Subject: drive wheel for our small robots

Hello,

We build delivery robots and guided carts for hotels, hospitals and warehouses, and sell them online. We need a 5 inch wheel with a brushless servo motor and encoder inside its hub, 20,000 a year.

Each wheel carries 500 N. From 24 V it must give 3 N m at 330 rpm all day, and 9 N m for 2 seconds, also at standstill. Staff push a dead robot aside by hand, so the wheel has to roll freely without power. It works near sleeping guests and must be quiet. Floors are hard and sometimes wet, with dust and splashes, and the air is between -20 and 50 °C.

The tyre is 127 mm across, since our ground clearance is fixed. The wheel sits between two steel side plates, 3 to 4 mm thick, with inner faces 67 mm apart. Each has an open slot 10.1 to 10.2 mm wide for the axle. Apart from the cable, nothing may stand more than 25 mm out from a plate's inner face. The wheel may weigh 2.2 kg.

Our servo drive is a separate box. It gives three motor phases of up to 20 A, and 5 V at 100 mA. It reads three Hall signals, encoder channels A and B at 1024 lines a turn, and a 10k thermistor, on which it trips at 130 °C.

Robots travel by carrier, standing on their wheels for weeks. Customers do no upkeep; if a wheel fails, they swap it themselves with a spanner and one plug.

I understand that you can call on casting, moulding, forging, presswork, welding, machining, grinding, gear cutting, printing, coating and electronics assembly, and on the usual suppliers of bearings, magnets, cable and fasteners.

Regards,
Head of hardware

---

**1. What the wheel has to deliver**

At 330 rpm (34.6 rad/s), 3 N m is 104 W at the tyre. On a 63.5 mm radius it pulls 47 N, and the 9 N m peak pulls 142 N. The 500 N load puts 250 N on each of two bearings. Free rolling, quiet running and no upkeep weigh as much as torque.

**2. No gears**

A 5:1 planetary set would let a smaller motor give 1.8 N m peak at 1,650 rpm. It would also have to be driven backward whenever someone pushes the robot, and it adds tooth noise, play and grease. Direct drive needs 9 / 0.038 = 237 N at a 38 mm gap radius. Over a gap 24 mm long that is about 41 kPa at the peak and 14 kPa rated, which an air-cooled motor can give. I drive the wheel directly.

**3. Magnets outside, coils inside**

With the rotor inside, the 18 mm deep stator would have to fit within the rim's 40.5 mm bore radius. The gap radius drops to 22.5 mm, and at equal length and shear the torque to (22.5/38)² = 35 %. So the magnets turn outside.

- Twenty poles face 18 teeth. With even slots that gives 180 small cogging steps a turn; the three wider mouths for the Hall sensors add 60 coarser ones.
- The magnets are 2.5 mm thick and the core is 76 mm across, which leaves a 0.47 mm gap.
- The rim is mild steel, because it is also the magnets' back iron. Half a pole, 6 mm at about 1 T, passes through 5 mm of steel under the tyre's groove and 4 mm beside the screw holes, so about 1.5 T at worst. An aluminium rim would need a steel ring as well.

**4. Turns for 24 V**

Each tooth has 24 turns of 0.85 mm wire, 144 a phase. I estimate 0.48 V s/rad between lines, so 24 / 0.48 = 50 rad/s, or about 480 rpm unloaded. At about 0.57 N m/A, 3 N m takes 5.3 A effective; the peak takes about 16.5 A, as the steel begins to saturate. The wire then carries 5.3 / 0.567 = 9.3 A/mm², which is high. The heat therefore needs a metal path: core, aluminium carrier, axle, side plates.

**5. An axle for two slots**

- Flats 10 mm across, with limits still to be set, enter the slots, and 14 mm collars, each with a hardened washer, set the 67 mm between the plates. M12 x 1.25 nuts clamp them.
- At 20 N m a nut clamps with 20 / (0.2 x 0.012) = 8.3 kN. Friction under the two collars holds about 2 x 8,300 x 0.15 x 0.006 = 15 N m, so the flats are a reserve against the 9 N m.
- Beside a 10.2 mm slot a bare collar would bear on about 23 mm², so 8.3 kN would press with up to 360 MPa and soft plates would settle. The hardened washer on each collar is 1.5 mm thick and spreads the force to a circle of about 16.8 mm. That is 53 mm² beside the slot, or 156 MPa, and mild steel yields at about 235. At 18 mm across, the washer stands clear of the turning cover's 20 mm hole. Retaining compound keeps it on its collar, so that nobody fits it outside the plate.
- In bending, 250 N acts 10.5 mm inside the plate. Counted only as a 10 mm tube with a 6.5 mm bore, the end sees 33 MPa. Nut preload adds about 8,300 / 57 = 146 MPa in the bored thread. Quenched and tempered 42CrMo4, which yields at 650 or more, leaves room for kerbs.
- The cable goes through one end of the axle, the only way out that does not cross a turning part.

**6. Covers that carry the bearings**

Each cover holds a sealed 6002 bearing, with centres 46 mm apart. At 250 N against a rating of about 5.6 kN, the bearing is chosen for its 15 mm bore and not for life. The outer rings turn under the load, so they are pressed in; the inner rings slide on ground journals.

A wave washer at the cable end pushes the wheel against a fixed shoulder at the encoder end. A step on the axle stops it after 0.3 mm. Motor torque goes from magnets to rim to tyre, so the cover screws do not carry it.

**7. 1024 lines round a through axle**

The axle occupies the centre, so a sensor at the shaft end is out. The Hall sensors alone give 60 steps a turn. An optical disc would need a clean space beside the bearing grease. I use a flat magnet ring with 32 pole pairs, and a chip that divides each pair into 32 lines. The ring turns 0.8 mm above the chip, and the axial float can only open that gap.

**8. Twelve cores to one board**

A ring-shaped board on the winding frame joins the three phases in star. It carries the Hall sensors and thermistor, and passes the encoder lines on. The sensors lie in three widened slot mouths, each between two phases. The cores leave the axle by a slot between the bearings. Everything electrical stands still, so no wire twists.

**9. A tyre that cannot go flat or creep**

Air needs upkeep, so the tyre is solid natural rubber, 14.5 mm thick over the rim. It is stretched 1.5 mm a side onto the rim and squeezed 0.5 mm by each cover. A rib and six lugs, 3 mm deep, lock it. Grooves in the crown and shoulders give water somewhere to go.

**10. Three ways in for water**

An O-ring on each spigot closes the rim joint, inside the screw circle. A lip seal stands outside each bearing. Potting fills the last 29 mm of the cable's bore and also takes a pull on the cable.

**Making, at 20,000 wheels a year**

- Covers, carrier and encoder bracket: die-cast A380, which needs draft; seats, bores, screw holes, the keyway and the covers' outside are machined.
- Laminations: progressive die, 960,000 a year.
- Winding frames: injection-moulded PA6-GF30.
- Rim and ring holder: turned from steel tube, with their fits in one chucking.
- Axle: turned from bar, milled, ground and blackened.
- Tyre: compression moulded, with side segments for the tread.
- Windings: needle-wound in place.
- Boards: high-temperature FR4.
- Label: die-cut polyester film.
- Bought: magnets, bearings, seals, encoder ring, sensors, cable, plug and fasteners.

**Assembly**

1. Bond the core, press it on the carrier, line the slots, fit the frames and wind.
2. Press in the axle, clocked by its flats and the carrier's keyway.
3. Fit the encoder bracket with its board and tied lead.
4. Solder cable and lead to the stator board, lower it on its pegs, solder the six wire ends and test.
5. Pot the cable.
6. Glue the magnets into the rim; add the tyre and the cable-side cover, which already holds its seal, bearing and O-ring.
7. Put shims and wave washer on the axle. Join rotor and stator in a guided press, since the magnets pull hard.
8. Close the encoder side with the other cover, in which the encoder ring is also bonded; add label, the collars' washers with retaining compound, the nuts' washers, nuts and plug.

A customer undoes two 16 mm nuts and one plug. Opening the wheel, also for a new tyre, is workshop work.

**Check against the brief**

- 127 mm tyre: met.
- Plates 67 mm apart, 10.1 to 10.2 mm slots: met at nominal size only. The axle's general tolerance lets the flats reach 10.2 mm and the collars stand 64.3 mm apart instead of 64, so both need limits that run only under size. At the label the wheel clears its plate by 1.5 mm, by 1.2 mm with the nominal float taken up, and by about 0.6 mm with the largest float that the tolerances allow, 0.85 mm.
- 25 mm outside the inner faces: met, 19.5 mm. A 4 mm plate leaves 2 mm of axle past the nut.
- 500 N: axle and bearings hold by calculation; the covers, and flat spots after weeks of standing, are to be tested.
- 3 N m at 330 rpm: to be tested. A hot winding needs about 23 of the 24 V, so a low battery costs speed.
- 9 N m for 2 s: to be tested on a cool wheel, missed on a hot one. At standstill the worst phase carries 16.5 x 1.41 = 23 A and warms by about 25 K, which can trip a wheel that is already hot: 115 + 25 = 140 °C. With wire thick enough to cure that, 24 turns need a third layer, which meets the stator board. So a longer core with fewer, thicker turns must keep the hot winding below 130 - 25 = 105 °C, at a crawl too; its room between the bearings has to be worked out.
- 20 A: about 16.5 A effective when turning, to be tested; missed by the stalled phase's 23 A, unless the drive's 20 A is an effective value. Does the drive allow 23 A for 2 s? If not, the peak ends near 9 x 20 / 23 = 7.8 N m; more turns would need over 24 V. 100 mA: 50 mA by budget.
- 1024 lines: met by layout; the signal with the float taken up is to be tested. There is no index, so the drive takes its angle from the Hall edges.
- Three Hall signals and a 10k thermistor: fitted, but the thermistor lies between a U and a W coil. A stalled V coil can pass 130 °C before the drive trips. Either V gets a sensor too, or the drive limits each phase's current over time; which one has to be worked out.
- Free rolling: no gears or brake; cogging drag is to be tested. An unpowered robot will also roll on a slope. The robot needs a brake that springs on whenever the drive is off or has tripped, and that staff hold open by hand to push; its force has to be worked out.
- Noise, dust and splashes: to be tested.
- -20 to 50 °C: not assured. I estimate the winding at 115 °C in 50 °C air at rated speed; at a crawl the thermistor may trip.
- 2.2 kg: 1.9 kg estimated, to be weighed. The longer core has to keep within the 0.3 kg left.
- Swap with spanner and plug: met for the tools, two nuts and one plug. A plain spanner does not show 20 N m, and soft plates yield from about 20 x 235 / 156 = 30 N m, so a way to limit the torque has to be worked out. No upkeep: to be tested, since the nuts may still lose preload where paint on a plate settles.
- 20,000 a year: the tooling suits it, but the winding needs a needle winder, which is not among the processes you list. May I have it wound outside?

The model that follows has neither the brake nor the longer core, nor the axle's closer limits, the heat guard for V or a way to limit the nuts' torque. Its release waits for all five, the longer core's wire and your answers to my two questions.

design.py (build123d, millimetres) builds the pieces and their assembly, and ends with product, the parts list, where each made piece names the folder of its shop programs. Its other words: bodies: what moves as one, the first standing still; joins: how the copies of a body hold; joints: a tree, each at 0 in the pose drawn; flexible: thin and springy; cables: drawn only; order: each copy with the way it comes from, and how far; show: about six seconds of the product at work; stands: false if it is held, hung or bolted down; mounted: what a wall, door or bench holds; part_of: the larger machine; in_place: wound, tied or threaded where it sits; carries: the load of its use; yearly: how many are made in a year; spec: the ratings, loads, sizes and flows of such a product; drives: what moves each axis; tolerances: datums, sizes and fits that matter, by piece. Part 1 of 2:

FILE: design.py
"""Brushless hub servo wheel, 5 inch, 24 V: a gearless outer-rotor motor with 20 poles, 18 coils and a 1024-line encoder.

Round pieces are drawn about z, with z = 0 in the wheel's middle plane, so a size that ends in _Z is a distance from that plane.
"""

import math

from build123d import *


# Tyre
TYRE_D = 127
CROWN_R, CROWN_FLAT_Z = 31.5, 1.2
SHOULDER_Z, SHOULDER_R = 18, 1.2
SIDE_WALL_Z = 19.2
BEAD_RADII, BEAD_W, BEAD_H = (53.4, 51.8), 1.2, 0.4  # two ribs round each side wall
SEAM_W = 0.4  # the seam along the centre rib
RECESS_D = 100.6
TYRE_STRETCH, TYRE_SQUEEZE = 1.5, 0.5  # a side, on the rim and between the covers; the seat is drawn as moulded and the outside as fitted
CENTRE_GROOVE_Z, CENTRE_GROOVE_W, CENTRE_GROOVE_DEPTH = 3.5, 1.4, 1.4
TREADS = 24
TREAD_PITCH = 360 / TREADS
TREAD_Z, TREAD_END = 13.3, 4.8  # a shoulder groove's knee, and how far beyond it the groove runs out
TREAD_LINE = [(5, -4.1), (-3.5, 0), (-8.5, 7.6)]  # tip, knee and tail: round the tyre, and across the crown
TREAD_W, TREAD_DEPTH, TREAD_DRAFT = 3.2, 1.6, 14

# Rim, which is also the magnets' back iron
RIM_D, RIM_BORE, RIM_Z = 98, 81, 16
MAGNET_SEAT_D, MAGNET_SEAT_Z = 82, 12.1  # a recess, whose shoulders keep the magnets in line
RIB_Z, RIB_DEPTH = 3, 3  # groove for the tyre's inner rib
LUG_D = 8  # flutes for the tyre's lugs, as deep as the rib
LUG_R = RIM_D / 2 - RIB_DEPTH + LUG_D / 2
SCREWS, SCREW_CIRCLE = 6, 90
LUG_ANGLE = 180 / SCREWS
SCREW_D, SCREW_L, SCREW_HEAD_D, SCREW_KEY = 4, 10, 7.8, 2.5  # DIN 7991 M4 x 10
SCREW_HOLE_D, COUNTERSINK_D = 4.5, 8.2
SCREW_PITCH, TAP_DRILL_D, TAP_DEPTH, TAP_DRILL_DEPTH, TAP_CHAMFER = 0.7, 3.3, 8.2, 10.4, 0.2
LEAD_IN = 0.4

# Covers
FLANGE_D, FLANGE_Z = 100, 19
DRUM_D, DRUM_Z, DRUM_SLOPE = 78, 30, 15
DRUM_FOOT_R, DRUM_EDGE_R = 1.5, 2
BOSS_D, BOSS_Z, BOSS_HOLE_D = 42, 31.8, 20
EDGE_BREAK = 0.3
COVER_WALL, COVER_DRAFT = 2.5, 3.5
FLOOR_Z = DRUM_Z - COVER_WALL
SPIGOT_D, SPIGOT_Z, SPIGOT_BORE = RIM_BORE - 0.05, 12.4, 77
ORING_BORE, ORING_CORD = 79, 1
GLAND_D, GLAND_W, GLAND_Z = 79.5, 1.3, 14.9  # O-ring groove: 25 % squeeze, 81 % full
HUB_D = 37.6  # bearing hub inside the drum
RING_SEAT_D, RING_SEAT_Z, RING_STOP_D, RING_STOP_Z = 68, 24, 64, 26.7  # seat of the encoder ring's holder
LABEL_D, LABEL_T = 41, 0.2

# Bearings and seals
BEARING_BORE, BEARING_D, BEARING_W = 15, 32, 9  # 6002-2RS with C3 clearance
BEARING_SEAT_D = BEARING_D - 0.02  # N7, since the outer ring turns under the load
INNER_RING_D, OUTER_RING_BORE = 20.4, 27
BEARING_Z = FLOOR_Z - BEARING_W
SEAL_D, SEAL_W, SEAL_Z = 22, 3, 27.9  # lip seal 14 x 22 x 3
SEAL_GRIP, LIP_GRIP = 0.1, 0.2  # a side, on the seat and on the axle
SHIM_D, SHIM_T = 21, 0.5  # DIN 988 15 x 21 x 0.5
WAVE_D, WAVE_BORE, WAVE_T, WAVE_H = 21.6, 17.8, 0.3, 1.2  # 2.06 high when free
END_FLOAT = 0.3  # what the wave washer yields to a side load before the shim meets the axle's stop

# Axle: the labelled end is +z, the cable leaves at -z
THREAD_D, THREAD_PITCH, FLATS = 12, 1.25, 10  # M12 x 1.25, for slotted steel chassis plates of 3 to 4 and a nut torque of 20 N m
END_Z = 53  # each end takes plate, washer and lock nut with 2 to spare
PLATE_Z = 33.5  # inner face of a chassis plate
COLLAR_WASHER_D, COLLAR_WASHER_BORE, COLLAR_WASHER_T = 18, 12.1, 1.5  # spreads the nut's force beside the slot, and stays clear of the cover's hole
COLLAR_D, COLLAR_Z = 14, PLATE_Z - COLLAR_WASHER_T
COLLAR_LEAD_IN = (0.1, 0.4)  # across and along: it eases the lip seal on, and leaves the washer the collar's whole face
RUN_OUT = 1.9
TIP_CHAMFER = 0.9
JOURNAL_D, JOURNAL_Z = BEARING_BORE - 0.01, 27.4
BODY_D = 20
CARRIER_BORE, KNURL_PRESS = 18, 0.08
BRACKET_BORE, BRACKET_PLAY = 17.5, 0.04  # a slip fit for retaining compound
FIXED_SHOULDER_Z = BEARING_Z - SHIM_T
SPRUNG_SHOULDER_Z = FIXED_SHOULDER_Z - WAVE_H
STOP_D, STOP_Z = 17.5, FIXED_SHOULDER_Z - END_FLOAT  # step inside the wave washer
CABLE_BORE, CABLE_BORE_Z, CABLE_MOUTH = 6.5, 6, 0.5
WIRE_SLOT_W, WIRE_SLOT_Z, WIRE_SLOT_FLOOR = 6, (5.2, 15.6), 0.5
CENTRE_HOLE_D = 3
WASHER_D, WASHER_BORE, WASHER_T = 24, 12.5, 2
NUT_FLATS, NUT_H, NUT_FLANGE_D, NUT_FLANGE_T = 16, 11.5, 22, 1.6
LOOSE_WASHER_Z, LOOSE_NUT_Z = 40.5, 43.5

# Magnets and stator core
POLES, MAGNET_T, MAGNET_W = 20, 2.5, 12  # they lie edge to edge, with 0.7 to spare all round
MAGNET_TOLERANCE = 0.05  # over the plating; the width only runs under size, so that the last magnet goes in
GLUE_LINE = 0.03
SHEETS, SHEET_T = 48, 0.5
STACK_Z = SHEETS * SHEET_T / 2
CORE_D = 76  # leaves an air gap of 0.47
CORE_BORE, CORE_PRESS = 40, 0.05
TEETH, TOOTH_W = 18, 5
TOOTH_PITCH = 360 / TEETH
SLOT_FLOOR_R, SHOE_R = 22.9, 36.5
MOUTH_W, HALL_MOUTH_W, SLOT_CORNER_R = 2.6, 4.5, 0.3
KEY_W, KEY_DEPTH, KEY_ANGLE = 4, 1.2, 270
KEY_TOOTH = (KEY_DEPTH - 0.2, KEY_W - 0.15)
HALL_MOUTHS = (30, 90, 150)  # 120 electrical degrees apart, and symmetric about the key, so that a sheet fits either way up
CORE_ANGLE = TOOTH_PITCH  # core and carrier stand one tooth on from the windings' zero, which puts each Hall mouth between two phases

# Stator carrier; it and all that is wound or wired has +z toward the cable
SPOKES, SPOKE_W = 3, 4.5
CARRIER_HUB_D, CARRIER_HUB_Z = 25, (-10.5, 4)
CARRIER_RING_BORE, CARRIER_RIB_R = 34, 16
CARRIER_FLANGE_D, CARRIER_FLANGE_Z = 42.6, STACK_Z + 3
CARRIER_DRAFT = 2.5
CARRIER_PARTING_Z = sum(CARRIER_HUB_Z) / 2

# Slot liners, winding frames and coils
LINER_T, LINER_PLAY, LINER_MOUTH_W = 0.25, 0.03, 4.8
LINER_Z = STACK_Z + 0.5  # the liners' ends stand in the frames' openings and locate them
FRAME_BORE, FRAME_D, FRAME_T, FRAME_EDGE_R = 43.2, 74.6, 1.2, 0.7
FRAME_Z = STACK_Z + FRAME_T
CHEEK_Z, CHEEK_W, INNER_CHEEK_R = FRAME_Z + 2.2, 7.6, 22.5  # walls that keep the coil ends in and carry the stator board
NOTCH_W, PEG_FOOT = 4.4, (1.4, 3)
PEG_D, PEG_R, PEG_H, PEG_ANGLES = 1.6, 22.5, 4.5, (100, 220, 340)  # they enter the board before any wire or sensor does
WIRE_D, WIRE_PITCH = 0.85, 0.91  # bare and over the enamel; copper fills 37 % of a slot
NEST = WIRE_PITCH * math.cos(math.radians(30))  # the second layer lies in the grooves of the first
LAYER_TURNS, FIRST_TURN_R = (14, 10), 23.9
TURN_Y, TURN_Z, TURN_BEND_R = TOOTH_W / 2 + LINER_PLAY + LINER_T + WIRE_D / 2, FRAME_Z + WIRE_D / 2, 1.3  # middle of the wire in the first layer
LAST_TURN_R = FIRST_TURN_R + (LAYER_TURNS[0] - LAYER_TURNS[1] - 1.5) * WIRE_PITCH
COIL_START, COIL_FINISH = (FIRST_TURN_R, -TURN_Y), (LAST_TURN_R, TURN_Y + NEST)
GROUP = 3  # three neighbouring teeth are one phase, and so are the three opposite
PHASE_ANGLES = {"U": -60, "V": 180, "W": 60}  # each phase's first tooth
LAST_TOOTH_ANGLE = 180 + (GROUP - 1) * TOOTH_PITCH
LINK_R, CROSSOVER_R = 23.2, 21.1  # where the wire runs on to the next tooth, and to the opposite group

# Stator board and sensors
BOARD_T = 1.2
STATOR_BOARD_D, STATOR_BOARD_BORE = 74, 23.6
LEAD_END_Z = CHEEK_Z + BOARD_T + 0.6
COIL_HOLE_D, PEG_HOLE_D, HALL_HOLE_D, BEAD_HOLE_D, PHASE_HOLE_D, SIGNAL_HOLE_D = 1.15, 1.9, 0.75, 0.55, 1.4, 0.7
HALL_ANGLES = [a + CORE_ANGLE for a in HALL_MOUTHS]
HALL_BODY, HALL_R, HALL_Z = (1.5, 4.1, 3), 37.05, 10  # flat TO-92 package
HALL_LEG, HALL_LEG_PITCH, HALL_PAD_R = 0.4, 1.27, 35.1
THERMISTOR_ANGLE, THERMISTOR_R, THERMISTOR_Z = PHASE_ANGLES["U"] - TOOTH_PITCH / 2, 34.6, 11.5  # between a coil of U and one of W
THERMISTOR_D, THERMISTOR_LEG_D, THERMISTOR_PITCH = 2.1, 0.3, 1.3
WIRE_PAD_R = 14.5
PHASE_PADS = {"U": -14, "V": 0, "W": 14}  # angles of the cable's pads
SIGNAL_PADS = {"T1": -52, "T2": -44, "H1": -36, "H2": -28, "H3": 28, "GND": 36, "+5V": 44, "B": 52, "A": 60}
ENCODER_PADS = {"A": 78, "B": 86, "+5V": 94, "GND": 102}

# Encoder
LINES, PAIR_LINES, POLE_PITCH = 1024, 32, 2.56  # the reader's four Hall cells are spaced for this pitch
RING_PAIRS = LINES // PAIR_LINES
READER_R, READER_ANGLE = RING_PAIRS * POLE_PITCH / math.pi, -120
READER_H, READER_GAP = 1.1, 0.8  # the chip's height, and the air between it and the ring's face
RING_D, RING_BORE, RING_T = 56, 48, 2
HOLDER_D, HOLDER_T, HOLDER_WEB, HOLDER_SEAT_D = RING_SEAT_D - 2 * GLUE_LINE, 1.8, 1, RING_D + 0.1
RING_Z = RING_STOP_Z - HOLDER_WEB - RING_T
ENCODER_BOARD_Z = RING_Z - READER_GAP - READER_H
ENCODER_BOARD_R, ENCODER_BOARD_ARC = (20.7, 34.5), (-148, -68)
DISC_D, DISC_Z, DISC_T, BRACKET_DRAFT = 70, CHEEK_Z + 0.5, 1.8, 4
BRACKET_PEG_HOLE_D = 2.2
POST_D, POST_R, POST_Z, POST_ANGLES = 5.4, 31.2, ENCODER_BOARD_Z - BOARD_T, (-140, -76)  # the screws' heads stand outside the ring
POST_SCREW_D, POST_SCREW_L, POST_HOLE_D = 2.5, 5, 2.7  # ISO 7045 M2.5 x 5
LEAD_ANGLE, LEAD_SLOT_W, LEAD_SLOT_R = -90, 4.4, (13, 31.5)  # way of the encoder's lead through the disc
LEAD_PAD_R, LEAD_PAD_PITCH = 31.2, 1.7
TIE_W, TIE_T, TIE_HEAD, TIE_Z = 2.5, 1, (3.2, 4.6, 4.2), 13

# Cable
CABLE_D, PHASE_CORE_D, SIGNAL_CORE_D = 5.5, 1.6, 0.7
JACKET_END_Z = 24
GLUE_L = END_Z - JACKET_END_Z  # the potted length seals the bore and takes a pull on the cable
CABLE_BEND_R, CABLE_DROOP = 17, 40
SLEEVE_T, SLEEVE_X = 0.3, (3.3, 10.6)  # lines the axle's slot
CONNECTOR_D, CONNECTOR_L, CONNECTOR_AT = 13, 40, (-32, 52)

WHEEL_ANGLE, AXLE_ANGLE, NUT_ANGLE = 20, 110, 22


def tan(degrees):
    return math.tan(math.radians(degrees))


def polar(radius, degrees):
    return radius * math.cos(math.radians(degrees)), radius * math.sin(math.radians(degrees))


def turned(point, degrees):
    """A point of the xy plane, turned about the origin."""
    return tuple(Vector(*point).rotate(Axis.Z, degrees))[:2]


def corners(sketch, *points):
    """The vertices of a sketch that lie nearest to the points."""
    return [sketch.vertices().sort_by_distance((x, y, 0))[0] for x, y in points]


def half_section(points, fillets=(), chamfers=()):
    """A half section to revolve about z, from (radius, z) points; fillets and chamfers are (size, point, point, ...)."""
    with BuildSketch(Plane.XZ, mode=Mode.PRIVATE) as section:
        with BuildLine():
            Polyline(*points, close=True)
        make_face()
        for size, *at in fillets:
            fillet(corners(section, *at), size)
        for size, *at in chamfers:
            chamfer(corners(section, *at), size)
    return section.sketch


def ring_section(bore, outside, z0, z1):
    return half_section([(bore / 2, z0), (outside / 2, z0), (outside / 2, z1), (bore / 2, z1)])


def crown(z):
    """The tyre's radius at z."""
    return TYRE_D / 2 - CROWN_R + math.sqrt(CROWN_R**2 - (abs(z) - CROWN_FLAT_Z)**2)


def tread_pair():
    """The room of one shoulder groove and its mirror image, on +x."""
    lean, clear = math.degrees(math.asin((TREAD_Z - CROWN_FLAT_Z) / CROWN_R)), 0.2
    above_knee = Plane((crown(TREAD_Z), 0, TREAD_Z), x_dir=(0, 1, 0), z_dir=Vector(1, 0, 0).rotate(Axis.Y, -lean)).offset(clear)
    with BuildPart(mode=Mode.PRIVATE) as pair:
        with BuildSketch(above_knee):
            with BuildLine():
                FilletPolyline(*TREAD_LINE, radius=2.5)
                offset(amount=TREAD_W / 2)
            make_face()
            with Locations((0, TREAD_END)):
                Rectangle(CROWN_R, CROWN_R, align=(Align.CENTER, Align.MIN), mode=Mode.SUBTRACT)
        extrude(amount=-clear - TREAD_DEPTH)
        draft(pair.faces().filter_by(lambda face: abs(face.normal_at().dot(above_knee.z_dir)) < 0.1), above_knee, -TREAD_DRAFT)
        mirror(about=Plane.XY)
    return pair.part


def make_tyre():
    treads = tread_pair()
    foot, top, bore, seat_z = BEAD_W / 2, BEAD_W / 2 - BEAD_H, RIM_D / 2 - TYRE_STRETCH, RIM_Z + TYRE_SQUEEZE
    beads = [point for r in BEAD_RADII for point in ((r + foot, SIDE_WALL_Z), (r + top, SIDE_WALL_Z + BEAD_H), (r - top, SIDE_WALL_Z + BEAD_H), (r - foot, SIDE_WALL_Z))]
    side = [(crown(SHOULDER_Z), SHOULDER_Z), *beads, (RECESS_D / 2, SIDE_WALL_Z), (RECESS_D / 2, seat_z), (bore, seat_z), (bore, RIB_Z), (bore - RIB_DEPTH, RIB_Z)]
    with BuildPart() as tyre:
        with BuildSketch(Plane.XZ) as section:
            with BuildLine():
                Line((TYRE_D / 2, -CROWN_FLAT_Z), (TYRE_D / 2, CROWN_FLAT_Z))
                for way in (1, -1):
                    TangentArc((TYRE_D / 2, way * CROWN_FLAT_Z), (crown(SHOULDER_Z), way * SHOULDER_Z), tangent=(0, way))
                Polyline(*side, *[(r, -z) for r, z in reversed(side)])
            make_face()
            fillet(corners(section, *[(crown(z), z) for z in (SHOULDER_Z, -SHOULDER_Z)]), SHOULDER_R)
            with Locations((TYRE_D / 2, 0)):
                Circle(SEAM_W / 2, mode=Mode.SUBTRACT)
            with Locations(*[(crown(z), z) for z in (CENTRE_GROOVE_Z, -CENTRE_GROOVE_Z)]):
                SlotOverall(2 * CENTRE_GROOVE_DEPTH, CENTRE_GROOVE_W, mode=Mode.SUBTRACT)
        revolve(axis=Axis.Z)
        with BuildSketch():  # lugs against slip on the rim
            with PolarLocations(LUG_R - TYRE_STRETCH, SCREWS, LUG_ANGLE + TREAD_PITCH / 2):
                Circle(LUG_D / 2 - 0.05)
        extrude(amount=seat_z, both=True)
        with PolarLocations(0, TREADS, TREAD_PITCH / 2):
            add(treads, mode=Mode.SUBTRACT)
    return tyre.part


def make_rim():
    bore, outside = RIM_BORE / 2, RIM_D / 2
    side = [(bore, RIM_Z), (outside, RIM_Z), (outside, RIB_Z), (outside - RIB_DEPTH, RIB_Z)]
    section = half_section(side + [(r, -z) for r, z in reversed(side)], chamfers=[(LEAD_IN, *[(r, z) for r in (bore, outside) for z in (RIM_Z, -RIM_Z)])])
    point = TAP_DRILL_D / 2 / tan(70)
    hole = half_section([(0, 0), (SCREW_D / 2 + TAP_CHAMFER, 0), (SCREW_D / 2, -TAP_CHAMFER), (SCREW_D / 2, -TAP_DEPTH), (TAP_DRILL_D / 2, -TAP_DEPTH), (TAP_DRILL_D / 2, -TAP_DRILL_DEPTH), (0, -TAP_DRILL_DEPTH - point)])
    tapped = revolve(hole, Axis.Z)
    magnet_seat = ring_section(0, MAGNET_SEAT_D, -MAGNET_SEAT_Z, MAGNET_SEAT_Z)
    with BuildPart() as rim:
        revolve(section, Axis.Z)
        revolve(magnet_seat, Axis.Z, mode=Mode.SUBTRACT)
        with PolarLocations(LUG_R, SCREWS, LUG_ANGLE):
            Cylinder(LUG_D / 2, 2 * RIM_Z + 2, mode=Mode.SUBTRACT)
        with Locations(Plane.XY.offset(RIM_Z), (-Plane.XY).offset(RIM_Z)):
            with PolarLocations(SCREW_CIRCLE / 2, SCREWS):
                add(tapped, mode=Mode.SUBTRACT)
    return rim.part


def make_magnet():
    with BuildPart() as magnet:
        with BuildSketch():
            Circle(MAGNET_SEAT_D / 2 - GLUE_LINE)
            Circle(MAGNET_SEAT_D / 2 - GLUE_LINE - MAGNET_T, mode=Mode.SUBTRACT)
            Rectangle(MAGNET_SEAT_D, MAGNET_W, align=(Align.MIN, Align.CENTER), mode=Mode.INTERSECT)
        extrude(amount=STACK_Z, both=True)
    return magnet.part


def drum_r(z):
    """The drum's outer radius at z."""
    return DRUM_D / 2 - (z - FLANGE_Z) * tan(DRUM_SLOPE)


def cover_hollow(hub_end_z, mouth_z):
    """Half section of the room inside a cover, as cast: round the bearing hub, from hub_end_z and mouth_z up to the floor."""
    lean, wall = tan(COVER_DRAFT), COVER_WALL / math.cos(math.radians(DRUM_SLOPE))
    hub_foot = (HUB_D / 2 + BEARING_W * lean, FLOOR_Z)
    step = (RING_SEAT_D / 2 - 0.6, RING_SEAT_Z)
    step_foot = (step[0] - (FLOOR_Z - RING_SEAT_Z) * lean, FLOOR_Z)
    cone = [(drum_r(z) - wall, z) for z in (RING_SEAT_Z, FLANGE_Z - 0.4)]
    knee = (SPIGOT_BORE / 2 - (RIM_Z + 0.6 - SPIGOT_Z) * lean, RIM_Z + 0.6)
    hub_end = (HUB_D / 2 + (hub_end_z - BEARING_Z) * lean, hub_end_z)
    mouth = (SPIGOT_BORE / 2 + (SPIGOT_Z - mouth_z) * lean, mouth_z)
    return half_section([(0, hub_end_z), hub_end, hub_foot, step_foot, step, *cone, knee, mouth, (0, mouth_z)],
                        fillets=[(1.5, hub_foot, cone[1], knee), (0.8, step_foot, cone[0])])


def make_cover():
    flange, foot, edge, boss = (FLANGE_D / 2, FLANGE_Z), (DRUM_D / 2, FLANGE_Z), (drum_r(DRUM_Z), DRUM_Z), (BOSS_D / 2, BOSS_Z)
    spigot = (SPIGOT_D / 2, SPIGOT_Z)
    outside = half_section([(0, SPIGOT_Z), spigot, (SPIGOT_D / 2, RIM_Z), (FLANGE_D / 2, RIM_Z), flange, foot, edge, (BOSS_D / 2, DRUM_Z), boss, (0, BOSS_Z)],
                           fillets=[(DRUM_FOOT_R, foot), (DRUM_EDGE_R, edge)], chamfers=[(EDGE_BREAK, flange, boss, spigot)])
    seat, seal = (BEARING_SEAT_D / 2, BEARING_Z), (SEAL_D / 2, SEAL_Z)
    bores = half_section([(0, BEARING_Z), (seat[0] + LEAD_IN, BEARING_Z), (seat[0], BEARING_Z + LEAD_IN), (seat[0], FLOOR_Z), (OUTER_RING_BORE / 2, FLOOR_Z),
                          (OUTER_RING_BORE / 2, SEAL_Z), seal, (seal[0], SEAL_Z + SEAL_W), (BOSS_HOLE_D / 2, SEAL_Z + SEAL_W), (BOSS_HOLE_D / 2, BOSS_Z), (0, BOSS_Z)],
                         chamfers=[(EDGE_BREAK, seal)])
    hollow = cover_hollow(BEARING_Z, SPIGOT_Z)
    gland = ring_section(GLAND_D, RIM_BORE, GLAND_Z - GLAND_W / 2, GLAND_Z + GLAND_W / 2)
    ring_seat = half_section([(RING_STOP_D / 2, RING_SEAT_Z), (RING_SEAT_D / 2 + EDGE_BREAK, RING_SEAT_Z), (RING_SEAT_D / 2, RING_SEAT_Z + EDGE_BREAK),
                              (RING_SEAT_D / 2, RING_STOP_Z), (RING_STOP_D / 2, RING_STOP_Z)])
    with BuildPart() as cover:
        revolve(outside, Axis.Z)
        for cut in (hollow, bores, gland, ring_seat):
            revolve(cut, Axis.Z, mode=Mode.SUBTRACT)
        with Locations((0, 0, FLANGE_Z)):
            with PolarLocations(SCREW_CIRCLE / 2, SCREWS):
                CounterSinkHole(SCREW_HOLE_D / 2, COUNTERSINK_D / 2, FLANGE_Z - RIM_Z, 90)
    return cover.part


def make_label():
    with BuildPart() as label:
        with BuildSketch():
            Circle(LABEL_D / 2)
            Circle(BOSS_HOLE_D / 2, mode=Mode.SUBTRACT)
        extrude(amount=LABEL_T)
    return label.part


def axle_end():
    """(radius, z) along one end of the axle, from the journal to the tip."""
    thread, collar = THREAD_D / 2, COLLAR_D / 2
    return [(JOURNAL_D / 2, JOURNAL_Z), (collar, JOURNAL_Z + 1), (collar, COLLAR_Z - COLLAR_LEAD_IN[1]), (collar - COLLAR_LEAD_IN[0], COLLAR_Z), (thread, COLLAR_Z),
            (thread, END_Z - TIP_CHAMFER), (thread - TIP_CHAMFER, END_Z)]


def make_axle():
    body_end, seat_end = -CARRIER_HUB_Z[1], -CARRIER_HUB_Z[0] - 0.5
    knurl, seat = (CARRIER_BORE + KNURL_PRESS) / 2, (BRACKET_BORE - BRACKET_PLAY) / 2
    middle = [(JOURNAL_D / 2, -STOP_Z), (STOP_D / 2, -STOP_Z), (STOP_D / 2, -SPRUNG_SHOULDER_Z), (BODY_D / 2, -SPRUNG_SHOULDER_Z),
              (BODY_D / 2, body_end), (knurl, body_end), (knurl, seat_end - 1), (seat, seat_end),
              (seat, FIXED_SHOULDER_Z - EDGE_BREAK), (seat - EDGE_BREAK, FIXED_SHOULDER_Z), (JOURNAL_D / 2, FIXED_SHOULDER_Z)]
    centre = [(CENTRE_HOLE_D / 2, END_Z), (0, END_Z - CENTRE_HOLE_D / 2 / tan(30))]
    bore = [(0, -CABLE_BORE_Z + CABLE_BORE / 2 / tan(70)), (CABLE_BORE / 2, -CABLE_BORE_Z), (CABLE_BORE / 2, CABLE_MOUTH - END_Z), (CABLE_BORE / 2 + CABLE_MOUTH, -END_Z)]
    section = half_section([(r, -z) for r, z in reversed(axle_end())] + middle + axle_end() + centre + bore)
    with BuildPart() as axle:
        revolve(section, Axis.Z)
        for side in (1, -1):  # torque flats for the chassis slots
            with BuildSketch(Plane.XY.offset(side * COLLAR_Z)):
                with GridLocations(FLATS + THREAD_D, 0, 2, 1):
                    Rectangle(THREAD_D, THREAD_D)
            extrude(amount=side * END_Z, mode=Mode.SUBTRACT)
        with BuildSketch(Plane.YZ.offset(WIRE_SLOT_FLOOR)):  # the cores come out between the bearings
            with Locations((0, -sum(WIRE_SLOT_Z) / 2)):
                SlotOverall(WIRE_SLOT_Z[1] - WIRE_SLOT_Z[0], WIRE_SLOT_W, rotation=90)
        extrude(amount=BODY_D, mode=Mode.SUBTRACT)
    return axle.part


def carrier_hollow(hub_ends):
    """The room that the cores leave in the carrier: three windows, and a recess beyond each end of the hub."""
    with BuildPart(mode=Mode.PRIVATE) as hollow:
        with BuildSketch(Plane.XY.offset(CARRIER_PARTING_Z), mode=Mode.PRIVATE) as windows:
            Circle(CARRIER_RING_BORE / 2)
            Circle(CARRIER_HUB_D / 2, mode=Mode.SUBTRACT)
            with PolarLocations(CARRIER_HUB_D / 2, SPOKES, KEY_ANGLE):
                Rectangle(CARRIER_HUB_D / 2, SPOKE_W, mode=Mode.SUBTRACT)
            fillet([v for v in windows.vertices() if abs(v.Y) > 0.01], 1.5)
        for way, end in zip((-1, 1), hub_ends):
            extrude(windows.sketch, amount=CORE_BORE / 2, dir=(0, 0, way), taper=-CARRIER_DRAFT)
            far = CARRIER_PARTING_Z + way * CORE_BORE / 2
            with BuildSketch(Plane.XZ) as recess:
                Polygon((0, end), (CARRIER_RIB_R, end), (CARRIER_RIB_R + abs(far - end) * tan(CARRIER_DRAFT), far), (0, far), align=None)
                fillet(corners(recess, (CARRIER_RIB_R, end)), 1)
            revolve(axis=Axis.Z)
    return hollow.part


def make_carrier():
    seat, bore = (CORE_BORE + CORE_PRESS) / 2, CARRIER_BORE / 2
    hollow = carrier_hollow(CARRIER_HUB_Z)
    blank = half_section([(0, -CARRIER_FLANGE_Z), (CARRIER_FLANGE_D / 2, -CARRIER_FLANGE_Z), (CARRIER_FLANGE_D / 2, -STACK_Z), (seat, -STACK_Z), (seat, STACK_Z), (0, STACK_Z)],
                         chamfers=[(EDGE_BREAK, (seat, STACK_Z))])
    hole = half_section([(0, -CARRIER_FLANGE_Z), (bore, -CARRIER_FLANGE_Z), (bore, CARRIER_HUB_Z[1] - LEAD_IN), (bore + LEAD_IN, CARRIER_HUB_Z[1]), (0, CARRIER_HUB_Z[1])])
    with BuildPart() as carrier:
        revolve(blank, Axis.Z)
        add(hollow, mode=Mode.SUBTRACT)
        revolve(hole, Axis.Z, mode=Mode.SUBTRACT)
        with PolarLocations(CORE_BORE / 2 - KEY_DEPTH, 1, KEY_ANGLE):
            Box(KEY_W, KEY_W, CORE_BORE, align=(Align.MIN, Align.CENTER, Align.CENTER), mode=Mode.SUBTRACT)
    return carrier.part


def slot_outline(inset, mouth):
    """A stator slot on +x, drawn inset from the steel all round, with a mouth of that width that runs out past the core."""
    half = TOOTH_PITCH / 2
    side, shoe, floor = TOOTH_W / 2 + inset, SHOE_R - inset, SLOT_FLOOR_R + inset
    cos = math.cos(math.radians(half))
    points = [(floor, floor * tan(half) - side / cos), turned((shoe, -side), half), (shoe / cos - mouth / 2 * tan(half), mouth / 2), (CORE_D / 2 + 1, mouth / 2)]
    return [(x, -y) for x, y in points] + points[::-1]


def slot_angles():
    return [(k + 0.5) * TOOTH_PITCH for k in range(TEETH)]


def lamination_slots():
    return [[turned(p, a) for p in slot_outline(0, HALL_MOUTH_W if a in HALL_MOUTHS else MOUTH_W)] for a in slot_angles()]


def lamination_bore():
    """The bore, with the tooth that keys the stack to the carrier."""
    with BuildSketch(mode=Mode.PRIVATE) as bore:
        Circle(CORE_BORE / 2)
        with PolarLocations(CORE_BORE / 2, 1, KEY_ANGLE):
            RectangleRounded(2 * KEY_TOOTH[0], KEY_TOOTH[1], SLOT_CORNER_R, mode=Mode.SUBTRACT)
    return bore.sketch


def make_lamination():
    bore = lamination_bore()
    with BuildPart() as lamination:
        with BuildSketch():
            Circle(CORE_D / 2)
            add(bore, mode=Mode.SUBTRACT)
            for slot in lamination_slots():
                with BuildLine():
                    FilletPolyline(*slot, radius=SLOT_CORNER_R, close=True)
                make_face(mode=Mode.SUBTRACT)
        extrude(amount=SHEET_T)
    return lamination.part


def lined_slot(inset, corner_r):
    """A slot's outline, closed across its mouth."""
    slot = slot_outline(inset, MOUTH_W)
    with BuildSketch(mode=Mode.PRIVATE) as outline:
        Polygon(*slot[:3], *slot[-3:], align=None)
        fillet(corners(outline, *slot[:2], *slot[-2:]), corner_r)
    return outline.sketch


def make_slot_liner():
    """A length of insulating paper, as the inserter folds it into a slot."""
    outside, inside = lined_slot(LINER_PLAY, SLOT_CORNER_R + LINER_T), lined_slot(LINER_PLAY + LINER_T, SLOT_CORNER_R)
    with BuildPart() as liner:
        with BuildSketch():
            add(outside)
            add(inside, mode=Mode.SUBTRACT)
            with Locations((SHOE_R, 0)):
                Rectangle(LINER_MOUTH_W, LINER_MOUTH_W, mode=Mode.SUBTRACT)
        extrude(amount=LINER_Z, both=True)
    return liner.part


def make_winding_frame():
    wound_from, wound_to = FIRST_TURN_R - WIRE_D / 2, SHOE_R - SLOT_CORNER_R
    with BuildPart() as rounding:  # what is taken off a tooth's edges for the wire to bend over
        with BuildSketch(Plane.YZ.offset(wound_from)):
            with Locations((0, FRAME_Z)):
                Rectangle(TOOTH_W + FRAME_EDGE_R, 2 * FRAME_EDGE_R)
            with Locations((0, STACK_Z)):
                RectangleRounded(TOOTH_W + 0.02, 2 * FRAME_T + 0.02, FRAME_EDGE_R, mode=Mode.SUBTRACT)
        extrude(amount=wound_to - wound_from)
    with BuildPart() as frame:
        with BuildSketch(Plane.XY.offset(STACK_Z)):
            RegularPolygon(FRAME_D / 2, TEETH, major_radius=False, rotation=TOOTH_PITCH / 2)
            Circle(FRAME_BORE / 2, mode=Mode.SUBTRACT)
            for angle in slot_angles():
                with BuildLine():
                    FilletPolyline(*[turned(p, angle) for p in slot_outline(0, LINER_MOUTH_W)], radius=SLOT_CORNER_R, close=True)
                make_face(mode=Mode.SUBTRACT)
        extrude(amount=FRAME_T)
        with PolarLocations(0, TEETH):
            add(rounding.part, mode=Mode.SUBTRACT)
        with BuildSketch(Plane.XY.offset(FRAME_Z)):  # cheeks; the inner one is notched where the crossovers pass
            Circle(INNER_CHEEK_R)
            with PolarLocations(wound_from - 0.1, len(PEG_ANGLES), PEG_ANGLES[0]):
                Rectangle(*PEG_FOOT, align=(Align.MAX, Align.CENTER))
            Circle(FRAME_BORE / 2, mode=Mode.SUBTRACT)
            with PolarLocations(INNER_CHEEK_R, len(PHASE_ANGLES), PHASE_ANGLES["U"] + (GROUP - 0.5) * TOOTH_PITCH):
                Rectangle(NOTCH_W, NOTCH_W, mode=Mode.SUBTRACT)
            with PolarLocations(SHOE_R, TEETH):
                Rectangle(FRAME_D / 2 - SHOE_R, CHEEK_W, align=(Align.MIN, Align.CENTER))
        extrude(amount=CHEEK_Z - FRAME_Z)
        with Locations(*[(*polar(PEG_R, a), CHEEK_Z) for a in PEG_ANGLES]):
            Cylinder(PEG_D / 2, PEG_H, align=(Align.CENTER, Align.CENTER, Align.MIN))
        chamfer(frame.edges().group_by(Axis.Z)[-1], LEAD_IN)
    return frame.part


def coil_corners(angle, hand, start_z, finish_z):
    """The wire's way round the tooth at that angle, as (corner, bend radius): one layer outward, and part of one back. A hand of -1 winds it backward."""
    turns = [(FIRST_TURN_R + k * WIRE_PITCH, 0) for k in range(LAYER_TURNS[0])] + [(LAST_TURN_R + k * WIRE_PITCH, 1) for k in reversed(range(LAYER_TURNS[1]))]
    turns = [(x, TURN_Y + layer * NEST, TURN_Z + layer * WIRE_PITCH, TURN_BEND_R + layer * NEST) for x, layer in turns]
    way = [(*COIL_START, start_z, TURN_BEND_R)]
    for (x, y, z, r), after in zip(turns, turns[1:] + [None]):
        way += [(x, -y, -z, r), (x, y, -z, r)]
        if after:
            way += [(x, y, after[2], r), (after[0], -after[1], after[2], after[3])]
    way.append((*COIL_FINISH, finish_z, TURN_BEND_R))
    return [(Vector(*turned((x, hand * y), angle), z), r) for x, y, z, r in way]


def phase_corners():
    """One wire round all six teeth of a phase, the first on +x: the middle coil of each group runs backward, and a crossover inside the frame joins the groups."""
    low, high = TURN_Z, TURN_Z + WIRE_PITCH

    def group(angle, start_z, finish_z):
        link = (Vector(*polar(LINK_R, angle + TOOTH_PITCH / 2), low), TURN_BEND_R)
        return [*coil_corners(angle, 1, start_z, low), link, *coil_corners(angle + TOOTH_PITCH, -1, low, high), *coil_corners(angle + 2 * TOOTH_PITCH, 1, high, finish_z)]

    first, second = group(0, LEAD_END_Z, high), group(180, low, LEAD_END_Z)
    leave, arrive = (math.degrees(math.atan2(p.Y, p.X)) for p in (first[-1][0], second[0][0]))
    straight, middle = 6, (leave + arrive) / 2
    ends, apex = (CROSSOVER_R / math.cos(math.radians(a)) for a in (straight, middle - leave - straight))
    crossover = [(Vector(*polar(ends, leave), high), TURN_BEND_R), (Vector(*polar(apex, middle), (low + high) / 2), CROSSOVER_R), (Vector(*polar(ends, arrive), low), TURN_BEND_R)]
    return first + crossover + second


def make_phase_winding():
    way = phase_corners()
    runs, here = [], way[0][0]
    for (before, _), (corner, radius), (after, _) in zip(way, way[1:], way[2:]):
        into, out = (corner - before).normalized(), (after - corner).normalized()
        back = radius * tan(into.get_angle(out) / 2)
        runs += [Edge.make_line(here, corner - into * back), Edge.make_tangent_arc(corner - into * back, into, corner + out * back)]
        here = corner + out * back
    with BuildPart() as winding:
        with BuildSketch(Plane(way[0][0], z_dir=(0, 0, -1))):
            Circle(WIRE_D / 2)
        sweep(path=Wire([*runs, Edge.make_line(here, way[-1][0])]), clean=False)
    return winding.part


def phase_ends(angle):
    """Where the wire of the phase that begins on the tooth at that angle comes up to the board."""
    return [turned(COIL_START, angle), turned(COIL_FINISH, angle + LAST_TOOTH_ANGLE)]


def stator_board_holes():
    """Each size of hole in the stator board, with its places."""
    return {COIL_HOLE_D: [end for a in PHASE_ANGLES.values() for end in phase_ends(a)],
            PEG_HOLE_D: [polar(PEG_R, a) for a in PEG_ANGLES],
            HALL_HOLE_D: [turned((HALL_PAD_R, k * HALL_LEG_PITCH), a) for a in HALL_ANGLES for k in (-1, 0, 1)],
            BEAD_HOLE_D: [turned((THERMISTOR_R, k * THERMISTOR_PITCH / 2), THERMISTOR_ANGLE) for k in (-1, 1)],
            PHASE_HOLE_D: [polar(WIRE_PAD_R, a) for a in PHASE_PADS.values()],
            SIGNAL_HOLE_D: [polar(WIRE_PAD_R, a) for a in (*SIGNAL_PADS.values(), *ENCODER_PADS.values())]}


def make_stator_board():
    with BuildPart() as board:
        with BuildSketch():
            Circle(STATOR_BOARD_D / 2)
            Circle(STATOR_BOARD_BORE / 2, mode=Mode.SUBTRACT)
            for d, places in stator_board_holes().items():
                with Locations(*places):
                    Circle(d / 2, mode=Mode.SUBTRACT)
        extrude(amount=BOARD_T)
    return board.part


def make_hall_sensor():
    top = HALL_Z + HALL_BODY[2] / 2
    with BuildPart() as hall:
        with Locations((HALL_R, 0, HALL_Z)):
            Box(*HALL_BODY)
        chamfer(hall.edges().filter_by(Axis.Z).group_by(Axis.X)[-1], 0.6)
        with BuildSketch(*[Plane.XZ.offset(k * HALL_LEG_PITCH) for k in (-1, 0, 1)]):  # legs, cranked in to the board
            with BuildLine():
                Polyline((HALL_R, top), (HALL_R, FRAME_Z), (HALL_PAD_R, CHEEK_Z - HALL_LEG), (HALL_PAD_R, LEAD_END_Z - HALL_LEG / 2))
                offset(amount=HALL_LEG / 2, kind=Kind.INTERSECTION)
            make_face()
        extrude(amount=HALL_LEG / 2, both=True)
    return hall.part


def make_thermistor():
    with BuildPart() as thermistor:
        with Locations((THERMISTOR_R, 0, THERMISTOR_Z)):
            Cylinder(THERMISTOR_D / 2, 2 * THERMISTOR_D)
        fillet(thermistor.edges().filter_by(GeomType.CIRCLE), THERMISTOR_D / 3)
        with Locations(*[(THERMISTOR_R, k * THERMISTOR_PITCH / 2, THERMISTOR_Z) for k in (-1, 1)]):
            Cylinder(THERMISTOR_LEG_D / 2, LEAD_END_Z - THERMISTOR_Z, align=(Align.CENTER, Align.CENTER, Align.MIN))
    return thermistor.part


def bracket_blank():
    """The encoder bracket as cast, but for its bore."""
    hub_z, top = -CARRIER_HUB_Z[0], DISC_Z + DISC_T
    hub_foot = (CARRIER_HUB_D / 2, DISC_Z)
    section = half_section([(0, hub_z), (hub_foot[0] - (DISC_Z - hub_z) * tan(BRACKET_DRAFT / 2), hub_z), hub_foot, (DISC_D / 2, DISC_Z),
                            (DISC_D / 2 - DISC_T * tan(BRACKET_DRAFT / 2), top), (0, top)], fillets=[(0.8, hub_foot)])
    with BuildPart(mode=Mode.PRIVATE) as blank:
        revolve(section, Axis.Z)
        with Locations(*[(*polar(POST_R, a), top) for a in POST_ANGLES]):
            Cone(POST_D / 2 + (POST_Z - top) * tan(BRACKET_DRAFT), POST_D / 2, POST_Z - top, align=(Align.CENTER, Align.CENTER, Align.MIN))
        fillet([e for e in blank.edges().filter_by_position(Axis.Z, top - 0.01, top + 0.01) if e.radius < POST_D], 0.8)
        with BuildSketch(Plane.XY.offset(DISC_Z - 1)):
            with Locations(*[polar(PEG_R, a) for a in PEG_ANGLES]):  # the winding frame's pegs clock the bracket, which turns freely until they enter
                Circle(BRACKET_PEG_HOLE_D / 2)
            with PolarLocations(sum(LEAD_SLOT_R) / 2 + 0.3, 1, LEAD_ANGLE):
                RectangleRounded(LEAD_SLOT_R[1] - LEAD_SLOT_R[0] - 0.6, LEAD_SLOT_W, 1)
        extrude(amount=DISC_T + 2, taper=-BRACKET_DRAFT, mode=Mode.SUBTRACT)
    return blank.part


def make_encoder_bracket():
    blank = bracket_blank()
    with BuildPart() as bracket:
        add(blank)
        with Locations(Plane((0, 0, -CARRIER_HUB_Z[0]), z_dir=(0, 0, -1))):
            CounterSinkHole(BRACKET_BORE / 2, BRACKET_BORE / 2 + LEAD_IN, counter_sink_angle=90)
        with Locations(*[(*polar(POST_R, a), POST_Z) for a in POST_ANGLES]):
            Hole(POST_SCREW_D / 2)
    return bracket.part


def encoder_board_outline():
    start, end = ENCODER_BOARD_ARC
    with BuildSketch(mode=Mode.PRIVATE) as outline:
        with BuildLine():
            for r in ENCODER_BOARD_R:
                CenterArc((0, 0), r, start, end - start)
            for a in ENCODER_BOARD_ARC:
                Line(*[polar(r, a) for r in ENCODER_BOARD_R])
        make_face()
        fillet(outline.vertices(), 1)
    return outline.sketch


def lead_pads():
    """The holes in the encoder board that the lead's cores are soldered in."""
    return [turned((LEAD_PAD_R, (1.5 - k) * LEAD_PAD_PITCH), LEAD_ANGLE) for k in range(len(ENCODER_PADS))]


def make_encoder_board():
    outline = encoder_board_outline()
    with BuildPart() as board:
        extrude(outline, amount=BOARD_T, dir=(0, 0, 1))
        with Locations(*[polar(POST_R, a) for a in POST_ANGLES]):
            Hole(POST_HOLE_D / 2)
        with Locations(*lead_pads()):
            Hole(SIGNAL_HOLE_D / 2)
    return board.part


def make_ring_holder():
    front, floor = RING_STOP_Z - HOLDER_T, RING_STOP_Z - HOLDER_WEB
    mouth, back = (HOLDER_SEAT_D / 2, front), (HOLDER_D / 2, RING_STOP_Z)
    section = half_section([mouth, (HOLDER_D / 2, front), back, (RING_BORE / 2, RING_STOP_Z), (RING_BORE / 2, floor), (HOLDER_SEAT_D / 2, floor)],
                           chamfers=[(EDGE_BREAK, mouth, back)])
    with BuildPart() as holder:
        revolve(section, Axis.Z)
    return holder.part


def make_encoder_ring():
    """Its poles lie on the face at z = 0."""
    rear = (RING_D / 2, RING_T)
    section = half_section([(RING_BORE / 2, 0), (RING_D / 2, 0), rear, (RING_BORE / 2, RING_T)], chamfers=[(EDGE_BREAK / 2, rear)])
    with BuildPart() as ring:
        revolve(section, Axis.Z)
    return ring.part


TIE_BUNDLE_D = CARRIER_HUB_D + SIGNAL_CORE_D - 2 * (DISC_Z - TIE_Z - TIE_W / 2) * tan(BRACKET_DRAFT / 2)


def make_cable_tie():
    strap = ring_section(TIE_BUNDLE_D, TIE_BUNDLE_D + 2 * TIE_T, -TIE_W / 2, TIE_W / 2)
    with BuildPart() as tie:
        revolve(strap, Axis.Z)
        with PolarLocations(TIE_BUNDLE_D / 2 + TIE_T / 4, 1, 360 / SPOKES):
            Box(*TIE_HEAD, align=(Align.MIN, Align.CENTER, Align.CENTER))
    return tie.part


def make_inner_ring():
    bore = [(BEARING_BORE / 2, 0), (BEARING_BORE / 2, BEARING_W)]
    section = half_section([*bore, (INNER_RING_D / 2, BEARING_W), (INNER_RING_D / 2, 0)], chamfers=[(EDGE_BREAK, *bore)])
    with BuildPart() as ring:
        revolve(section, Axis.Z)
    return ring.part


def make_outer_ring():
    """With its balls and its two rubber seals, which lie below the faces."""
    outside = [(BEARING_D / 2, 0), (BEARING_D / 2, BEARING_W)]
    land, lip, sunk = OUTER_RING_BORE / 2, INNER_RING_D / 2 + 0.1, 0.3
    section = half_section([*outside, (land, BEARING_W), (land, BEARING_W - sunk), (lip, BEARING_W - sunk), (lip, sunk), (land, sunk), (land, 0)], chamfers=[(EDGE_BREAK, *outside)])
    with BuildPart() as ring:
        revolve(section, Axis.Z)
    return ring.part


def make_lip_seal():
    """Its lip points to +z, against dirt from outside."""
    shaft, seat = COLLAR_D / 2, SEAL_D / 2 + SEAL_GRIP
    section = half_section([(shaft + 0.8, 0), (seat, 0), (seat, SEAL_W), (seat - 0.9, SEAL_W), (seat - 0.9, 1), (shaft + 1.4, 1), (shaft + 0.7, SEAL_W - 0.3),
                            (shaft - LIP_GRIP, SEAL_W - 0.5), (shaft - LIP_GRIP, SEAL_W - 0.9)], chamfers=[(EDGE_BREAK, (seat, SEAL_W))])
    with BuildPart() as seal:
        revolve(section, Axis.Z)
    return seal.part


def make_o_ring():
    with BuildPart() as ring:
        Torus((ORING_BORE + ORING_CORD) / 2, ORING_CORD / 2)
    return ring.part


def make_shim():
    section = ring_section(BEARING_BORE, SHIM_D, 0, SHIM_T)
    with BuildPart() as shim:
        revolve(section, Axis.Z)
    return shim.part


def make_wave_washer():
    wave = (WAVE_H - WAVE_T) / 2
    rims = [Edge.make_spline([(*polar(d / 2, a), wave + wave * math.cos(math.radians(3 * a))) for a in range(0, 360, 10)], periodic=True) for d in (WAVE_BORE, WAVE_D)]
    with BuildPart() as washer:
        extrude(Face.make_surface_from_curves(*rims), amount=WAVE_T, dir=(0, 0, 1))
    return washer.part


def make_cover_screw():
    head, shank = SCREW_HEAD_D / 2, SCREW_D / 2
    tip = (shank, -SCREW_L)
    section = half_section([(0, 0), (head, 0), (head, head - COUNTERSINK_D / 2), (shank, shank - COUNTERSINK_D / 2), tip, (0, -SCREW_L)], chamfers=[(LEAD_IN, tip)])
    with BuildPart() as screw:
        revolve(section, Axis.Z)
        with BuildSketch():
            RegularPolygon(SCREW_KEY / 2, 6, major_radius=False)
        extrude(amount=-1.8, mode=Mode.SUBTRACT)
    return screw.part


def make_board_screw():
    tip = (POST_SCREW_D / 2, -POST_SCREW_L)
    section = half_section([(0, 2.1), (1.45, 2.1), (POST_SCREW_D, 0.9), (POST_SCREW_D, 0), (POST_SCREW_D / 2, 0), tip, (0, -POST_SCREW_L)], chamfers=[(EDGE_BREAK, tip)])
    with BuildPart() as screw:
        revolve(section, Axis.Z)
        with BuildSketch(Plane.XY.offset(2.1)):  # cross recess
            Rectangle(2.6, 0.6)
            Rectangle(0.6, 2.6)
        extrude(amount=-1.3, mode=Mode.SUBTRACT)
    return screw.part


def make_axle_washer():
    rim = [(WASHER_D / 2, 0), (WASHER_D / 2, WASHER_T)]
    section = half_section([(WASHER_BORE / 2, 0), *rim, (WASHER_BORE / 2, WASHER_T)], fillets=[(0.5, *rim)])
    with BuildPart() as washer:
        revolve(section, Axis.Z)
    return washer.part


def make_collar_washer():
    section = ring_section(COLLAR_WASHER_BORE, COLLAR_WASHER_D, 0, COLLAR_WASHER_T)
    with BuildPart() as washer:
        revolve(section, Axis.Z)
    return washer.part


def make_axle_nut():
    bore, flats, flange = THREAD_D / 2, NUT_FLATS / 2, NUT_FLANGE_D / 2
    rim, top = [(flange, 0), (flange, NUT_FLANGE_T)], [(flats - 0.2, NUT_H), (bore, NUT_H)]
    body = half_section([(bore, 0), *rim, (flats - 0.2, NUT_FLANGE_T + (flange - flats) * tan(25)), *top], fillets=[(0.6, *rim, top[0])], chamfers=[(LEAD_IN, top[1], (bore, 0))])
    hexagon_h = NUT_H - 0.9
    corners_off = half_section([(flats - 0.1, hexagon_h), (flange, hexagon_h), (flange, hexagon_h - (flange - flats) * tan(35))])
    with BuildPart() as nut:
        with BuildSketch(Plane.XY.offset(NUT_FLANGE_T / 2)):
            RegularPolygon(flats, 6, major_radius=False)
            Circle(bore + 1, mode=Mode.SUBTRACT)
        extrude(amount=hexagon_h - NUT_FLANGE_T / 2)
        revolve(corners_off, Axis.Z, mode=Mode.SUBTRACT)
        revolve(body, Axis.Z)
    return nut.part


def make_wire_sleeve():
    """A length of sleeving, flattened to the axle's slot."""
    with BuildPart() as sleeve:
        with BuildSketch(Plane.YZ.offset(SLEEVE_X[0])):
            with Locations((0, sum(WIRE_SLOT_Z) / 2)):
                for wall, mode in ((0, Mode.ADD), (SLEEVE_T, Mode.SUBTRACT)):
                    SlotOverall(WIRE_SLOT_Z[1] - WIRE_SLOT_Z[0] - 2 * wall, WIRE_SLOT_W - 2 * wall, rotation=90, mode=mode)
        extrude(amount=SLEEVE_X[1] - SLEEVE_X[0])
    return sleeve.part


def make_cable_glue():
    jacket, bore = CABLE_D / 2, CABLE_BORE / 2
    section = half_section([(jacket, -GLUE_L), (bore, -GLUE_L), (bore, -CABLE_MOUTH), (bore + CABLE_MOUTH, 0), (jacket, CABLE_MOUTH)])
    with BuildPart() as glue:
        revolve(section, Axis.Z)
    return glue.part


def make_connector():
    """The cable enters at z = 0, and the keyed socket opens toward +z."""
    body = CONNECTOR_D / 2
    section = half_section([(0, 0), (CABLE_D / 2 + 0.8, 0), (body - 1.5, 10), (body, 12), (body, CONNECTOR_L), (body - 1.2, CONNECTOR_L), (body - 1.2, CONNECTOR_L - 9), (0, CONNECTOR_L - 9)],
                           chamfers=[(LEAD_IN, (body, CONNECTOR_L))])
    with BuildPart() as connector:
        revolve(section, Axis.Z)
        with BuildSketch(Plane.XY.offset(CONNECTOR_L - 9)):
            with Locations((0, body - 1.2)):
                Rectangle(1.5, 1.6)
            with PolarLocations(1.5, len(PHASE_PADS), 90):
                Circle(0.9)
            with PolarLocations(3.7, len(SIGNAL_PADS), 270):
                Circle(0.35)
        extrude(amount=7)
    return connector.part

# Places. The axle lies along x; the labelled end points to +x.
AXLE_HEIGHT = TYRE_D / 2
HUB = Plane((0, 0, AXLE_HEIGHT), x_dir=(0, 1, 0), z_dir=(1, 0, 0)).location
FLIP = Rot(180, 0, 0)
WHEEL = HUB * Rot(0, 0, WHEEL_ANGLE)
SIDES = (WHEEL, WHEEL * FLIP)
AXLE = HUB * Rot(0, 0, AXLE_ANGLE)
STATOR = AXLE * FLIP
CORE = STATOR * Rot(0, 0, CORE_ANGLE)
CONNECTOR = Plane((*CONNECTOR_AT, CONNECTOR_D / 2), x_dir=(1, 0, 0), z_dir=(0, -1, 0)).location

if __name__ == "__main__":
    magnet, cover, cover_screw, o_ring, lip_seal = make_magnet(), make_cover(), make_cover_screw(), make_o_ring(), make_lip_seal()
    inner_ring, outer_ring, shim, washer, nut = make_inner_ring(), make_outer_ring(), make_shim(), make_axle_washer(), make_axle_nut()
    lamination, liner, frame, winding = make_lamination(), make_slot_liner(), make_winding_frame(), make_phase_winding()
    hall, board_screw, collar_washer = make_hall_sensor(), make_board_screw(), make_collar_washer()
    assembly = Compound(children=[
        AXLE * make_axle(),  # Axle-1
        STATOR * make_wire_sleeve(),  # Wire sleeve-1
        CORE * make_carrier(),  # Stator carrier-1
        *[CORE * Pos(0, 0, k * SHEET_T - STACK_Z) * lamination for k in range(SHEETS)],  # Stator lamination
        *[STATOR * Rot(0, 0, a) * liner for a in slot_angles()],  # Slot liner
        *[side * frame for side in (STATOR, AXLE)],  # Winding frame
        *[STATOR * Rot(0, 0, a) * winding for a in PHASE_ANGLES.values()],  # Phase winding
        STATOR * Pos(0, 0, CHEEK_Z) * make_stator_board(),  # Stator board-1
        *[STATOR * Rot(0, 0, a) * hall for a in HALL_ANGLES],  # Hall sensor
        STATOR * Rot(0, 0, THERMISTOR_ANGLE) * make_thermistor(),  # Thermistor-1
        AXLE * make_encoder_bracket(),  # Encoder bracket-1
        AXLE * Pos(0, 0, POST_Z) * make_encoder_board(),  # Encoder board-1
        *[AXLE * Pos(*polar(POST_R, a), ENCODER_BOARD_Z) * board_screw for a in POST_ANGLES],  # Board screw with thread lock
        AXLE * Rot(0, 0, LEAD_ANGLE) * Pos(SIGNAL_CORE_D / 2, 0, TIE_Z) * make_cable_tie(),  # Cable tie-1
        AXLE * Pos(0, 0, FIXED_SHOULDER_Z) * shim,  # Shim-1
        STATOR * Pos(0, 0, FIXED_SHOULDER_Z) * shim,  # Shim-2
        STATOR * Pos(0, 0, SPRUNG_SHOULDER_Z) * make_wave_washer(),  # Wave washer-1
        *[side * Pos(0, 0, BEARING_Z) * inner_ring for side in (AXLE, STATOR)],  # Bearing inner ring
        *[side * Pos(0, 0, COLLAR_Z) * collar_washer for side in (AXLE, STATOR)],  # Collar washer
        AXLE * Pos(0, 0, LOOSE_WASHER_Z) * washer,  # Axle washer-1
        STATOR * Pos(0, 0, PLATE_Z) * washer,  # Axle washer-2
        HUB * Rot(0, 0, NUT_ANGLE) * Pos(0, 0, LOOSE_NUT_Z) * nut,  # Axle nut-1
        HUB * Rot(0, 0, NUT_ANGLE) * FLIP * Pos(0, 0, PLATE_Z + WASHER_T) * nut,  # Axle nut-2
        STATOR * Pos(0, 0, END_Z) * make_cable_glue(),  # Cable glue-1
        CONNECTOR * make_connector(),  # Motor plug-1
        WHEEL * make_rim(),  # Rotor rim-1
        WHEEL * Rot(0, 0, -TREAD_PITCH / 2) * make_tyre(),  # Tyre-1
        *[WHEEL * Rot(0, 0, k * 360 / POLES) * magnet for k in range(0, POLES, 2)],  # North magnet
        *[WHEEL * Rot(0, 0, k * 360 / POLES) * magnet for k in range(1, POLES, 2)],  # South magnet
        *[side * cover for side in SIDES],  # Drum cover
        *[side * Pos(*polar(SCREW_CIRCLE / 2, k * 360 / SCREWS), FLANGE_Z) * cover_screw for side in SIDES for k in range(SCREWS)],  # Cover screw with thread lock
        *[side * Pos(0, 0, GLAND_Z) * o_ring for side in SIDES],  # O-ring
        *[side * Pos(0, 0, BEARING_Z) * outer_ring for side in SIDES],  # Bearing outer ring
        *[side * Pos(0, 0, SEAL_Z) * lip_seal for side in SIDES],  # Lip seal
        WHEEL * make_ring_holder(),  # Ring holder-1
        WHEEL * Pos(0, 0, RING_Z) * make_encoder_ring(),  # Encoder ring-1
        WHEEL * Pos(0, 0, BOSS_Z) * make_label(),  # Label-1
    ])


def at(place, x, y, z):
    """A point of a placed piece, in the product's frame."""
    return [round(v, 3) for v in (place * Pos(x, y, z)).position]


def heading(place, way):
    """A direction of a placed piece, in the product's frame."""
    return [round(v, 4) for v in ((place * Pos(way)).position - place.position).normalized()]


def through(place, *points):
    """A cable's way from (point, direction) pairs in the frame of a placed piece."""
    return [["stator", at(place, *point), heading(place, way)] for point, way in points]


UP, DOWN, OUT = (0, 0, 1), (0, 0, -1), (1, 0, 0)


def phase_core(angle, colour):
    """Down the axle's bore, out through its slot, and back into the stator board."""
    side = angle / PHASE_PADS["W"]
    x, y = -1.9 + 0.7 * abs(side), 1.65 * side
    pad = polar(WIRE_PAD_R, angle)
    low = WIRE_SLOT_Z[0] + 2.4
    return {"d": PHASE_CORE_D, "finish": f"{colour} plastic", "through": through(
        STATOR, ((x, y, JACKET_END_Z), DOWN), ((x, y, CHEEK_Z), DOWN), (((x + pad[0]) / 2, y, low), OUT), ((*pad, CHEEK_Z), UP))}


def signal_core(number, angle, colour):
    """The same way, above the phases, and round the axle to its pad."""
    row, column = divmod(number, 3)
    side = math.copysign(1, angle)
    x, y, z = 0.2 + 0.8 * column, 0.8 * (row - 1), 10.8 + 0.8 * column
    return {"d": SIGNAL_CORE_D, "finish": f"{colour} plastic", "through": through(
        STATOR, ((x, y, JACKET_END_Z), DOWN), ((x, y, z + 4.5), DOWN), ((x + 4.5, y, z), OUT), ((BODY_D / 2 - 1, y + side, z), (1, side / 3, 0)),
        ((*polar(WIRE_PAD_R - 1.5, angle * 0.6), z), (*polar(1, angle * 0.6 + side * 70), 0)), ((*polar(WIRE_PAD_R, angle), CHEEK_Z), UP))}


def encoder_core(number, angle, colour):
    """From the stator board through a window of the carrier, under the tie, and along the bracket's slot to the encoder board."""
    across = 1.5 - number
    hub, level = CARRIER_HUB_D / 2 + SIGNAL_CORE_D / 2 + 0.02, DISC_Z + DISC_T / 2
    lead = AXLE * Rot(0, 0, LEAD_ANGLE)
    y = across * (SIGNAL_CORE_D + 0.05)
    x = math.sqrt(hub**2 - y**2)
    return {"d": SIGNAL_CORE_D, "finish": f"{colour} plastic", "through": [
        *through(STATOR, ((*polar(WIRE_PAD_R, angle), CHEEK_Z), DOWN)),
        *through(lead, ((WIRE_PAD_R, y, 0), UP), ((x, y, TIE_Z - TIE_W), UP), ((x, y, TIE_Z + TIE_W / 2), UP), ((x + 2.6, y, level), OUT),
                 ((LEAD_PAD_R - POST_Z + level, y, level), OUT)),
        *through(AXLE, ((*lead_pads()[number], POST_Z), UP))]}


def copies(name, count, first=1):
    return [f"{name}-{k}" for k in range(first, first + count)]


LAMINATIONS, LINERS = copies("Stator lamination", SHEETS), copies("Slot liner", TEETH)
WINDINGS, HALLS = copies("Phase winding", len(PHASE_ANGLES)), copies("Hall sensor", len(HALL_ANGLES))
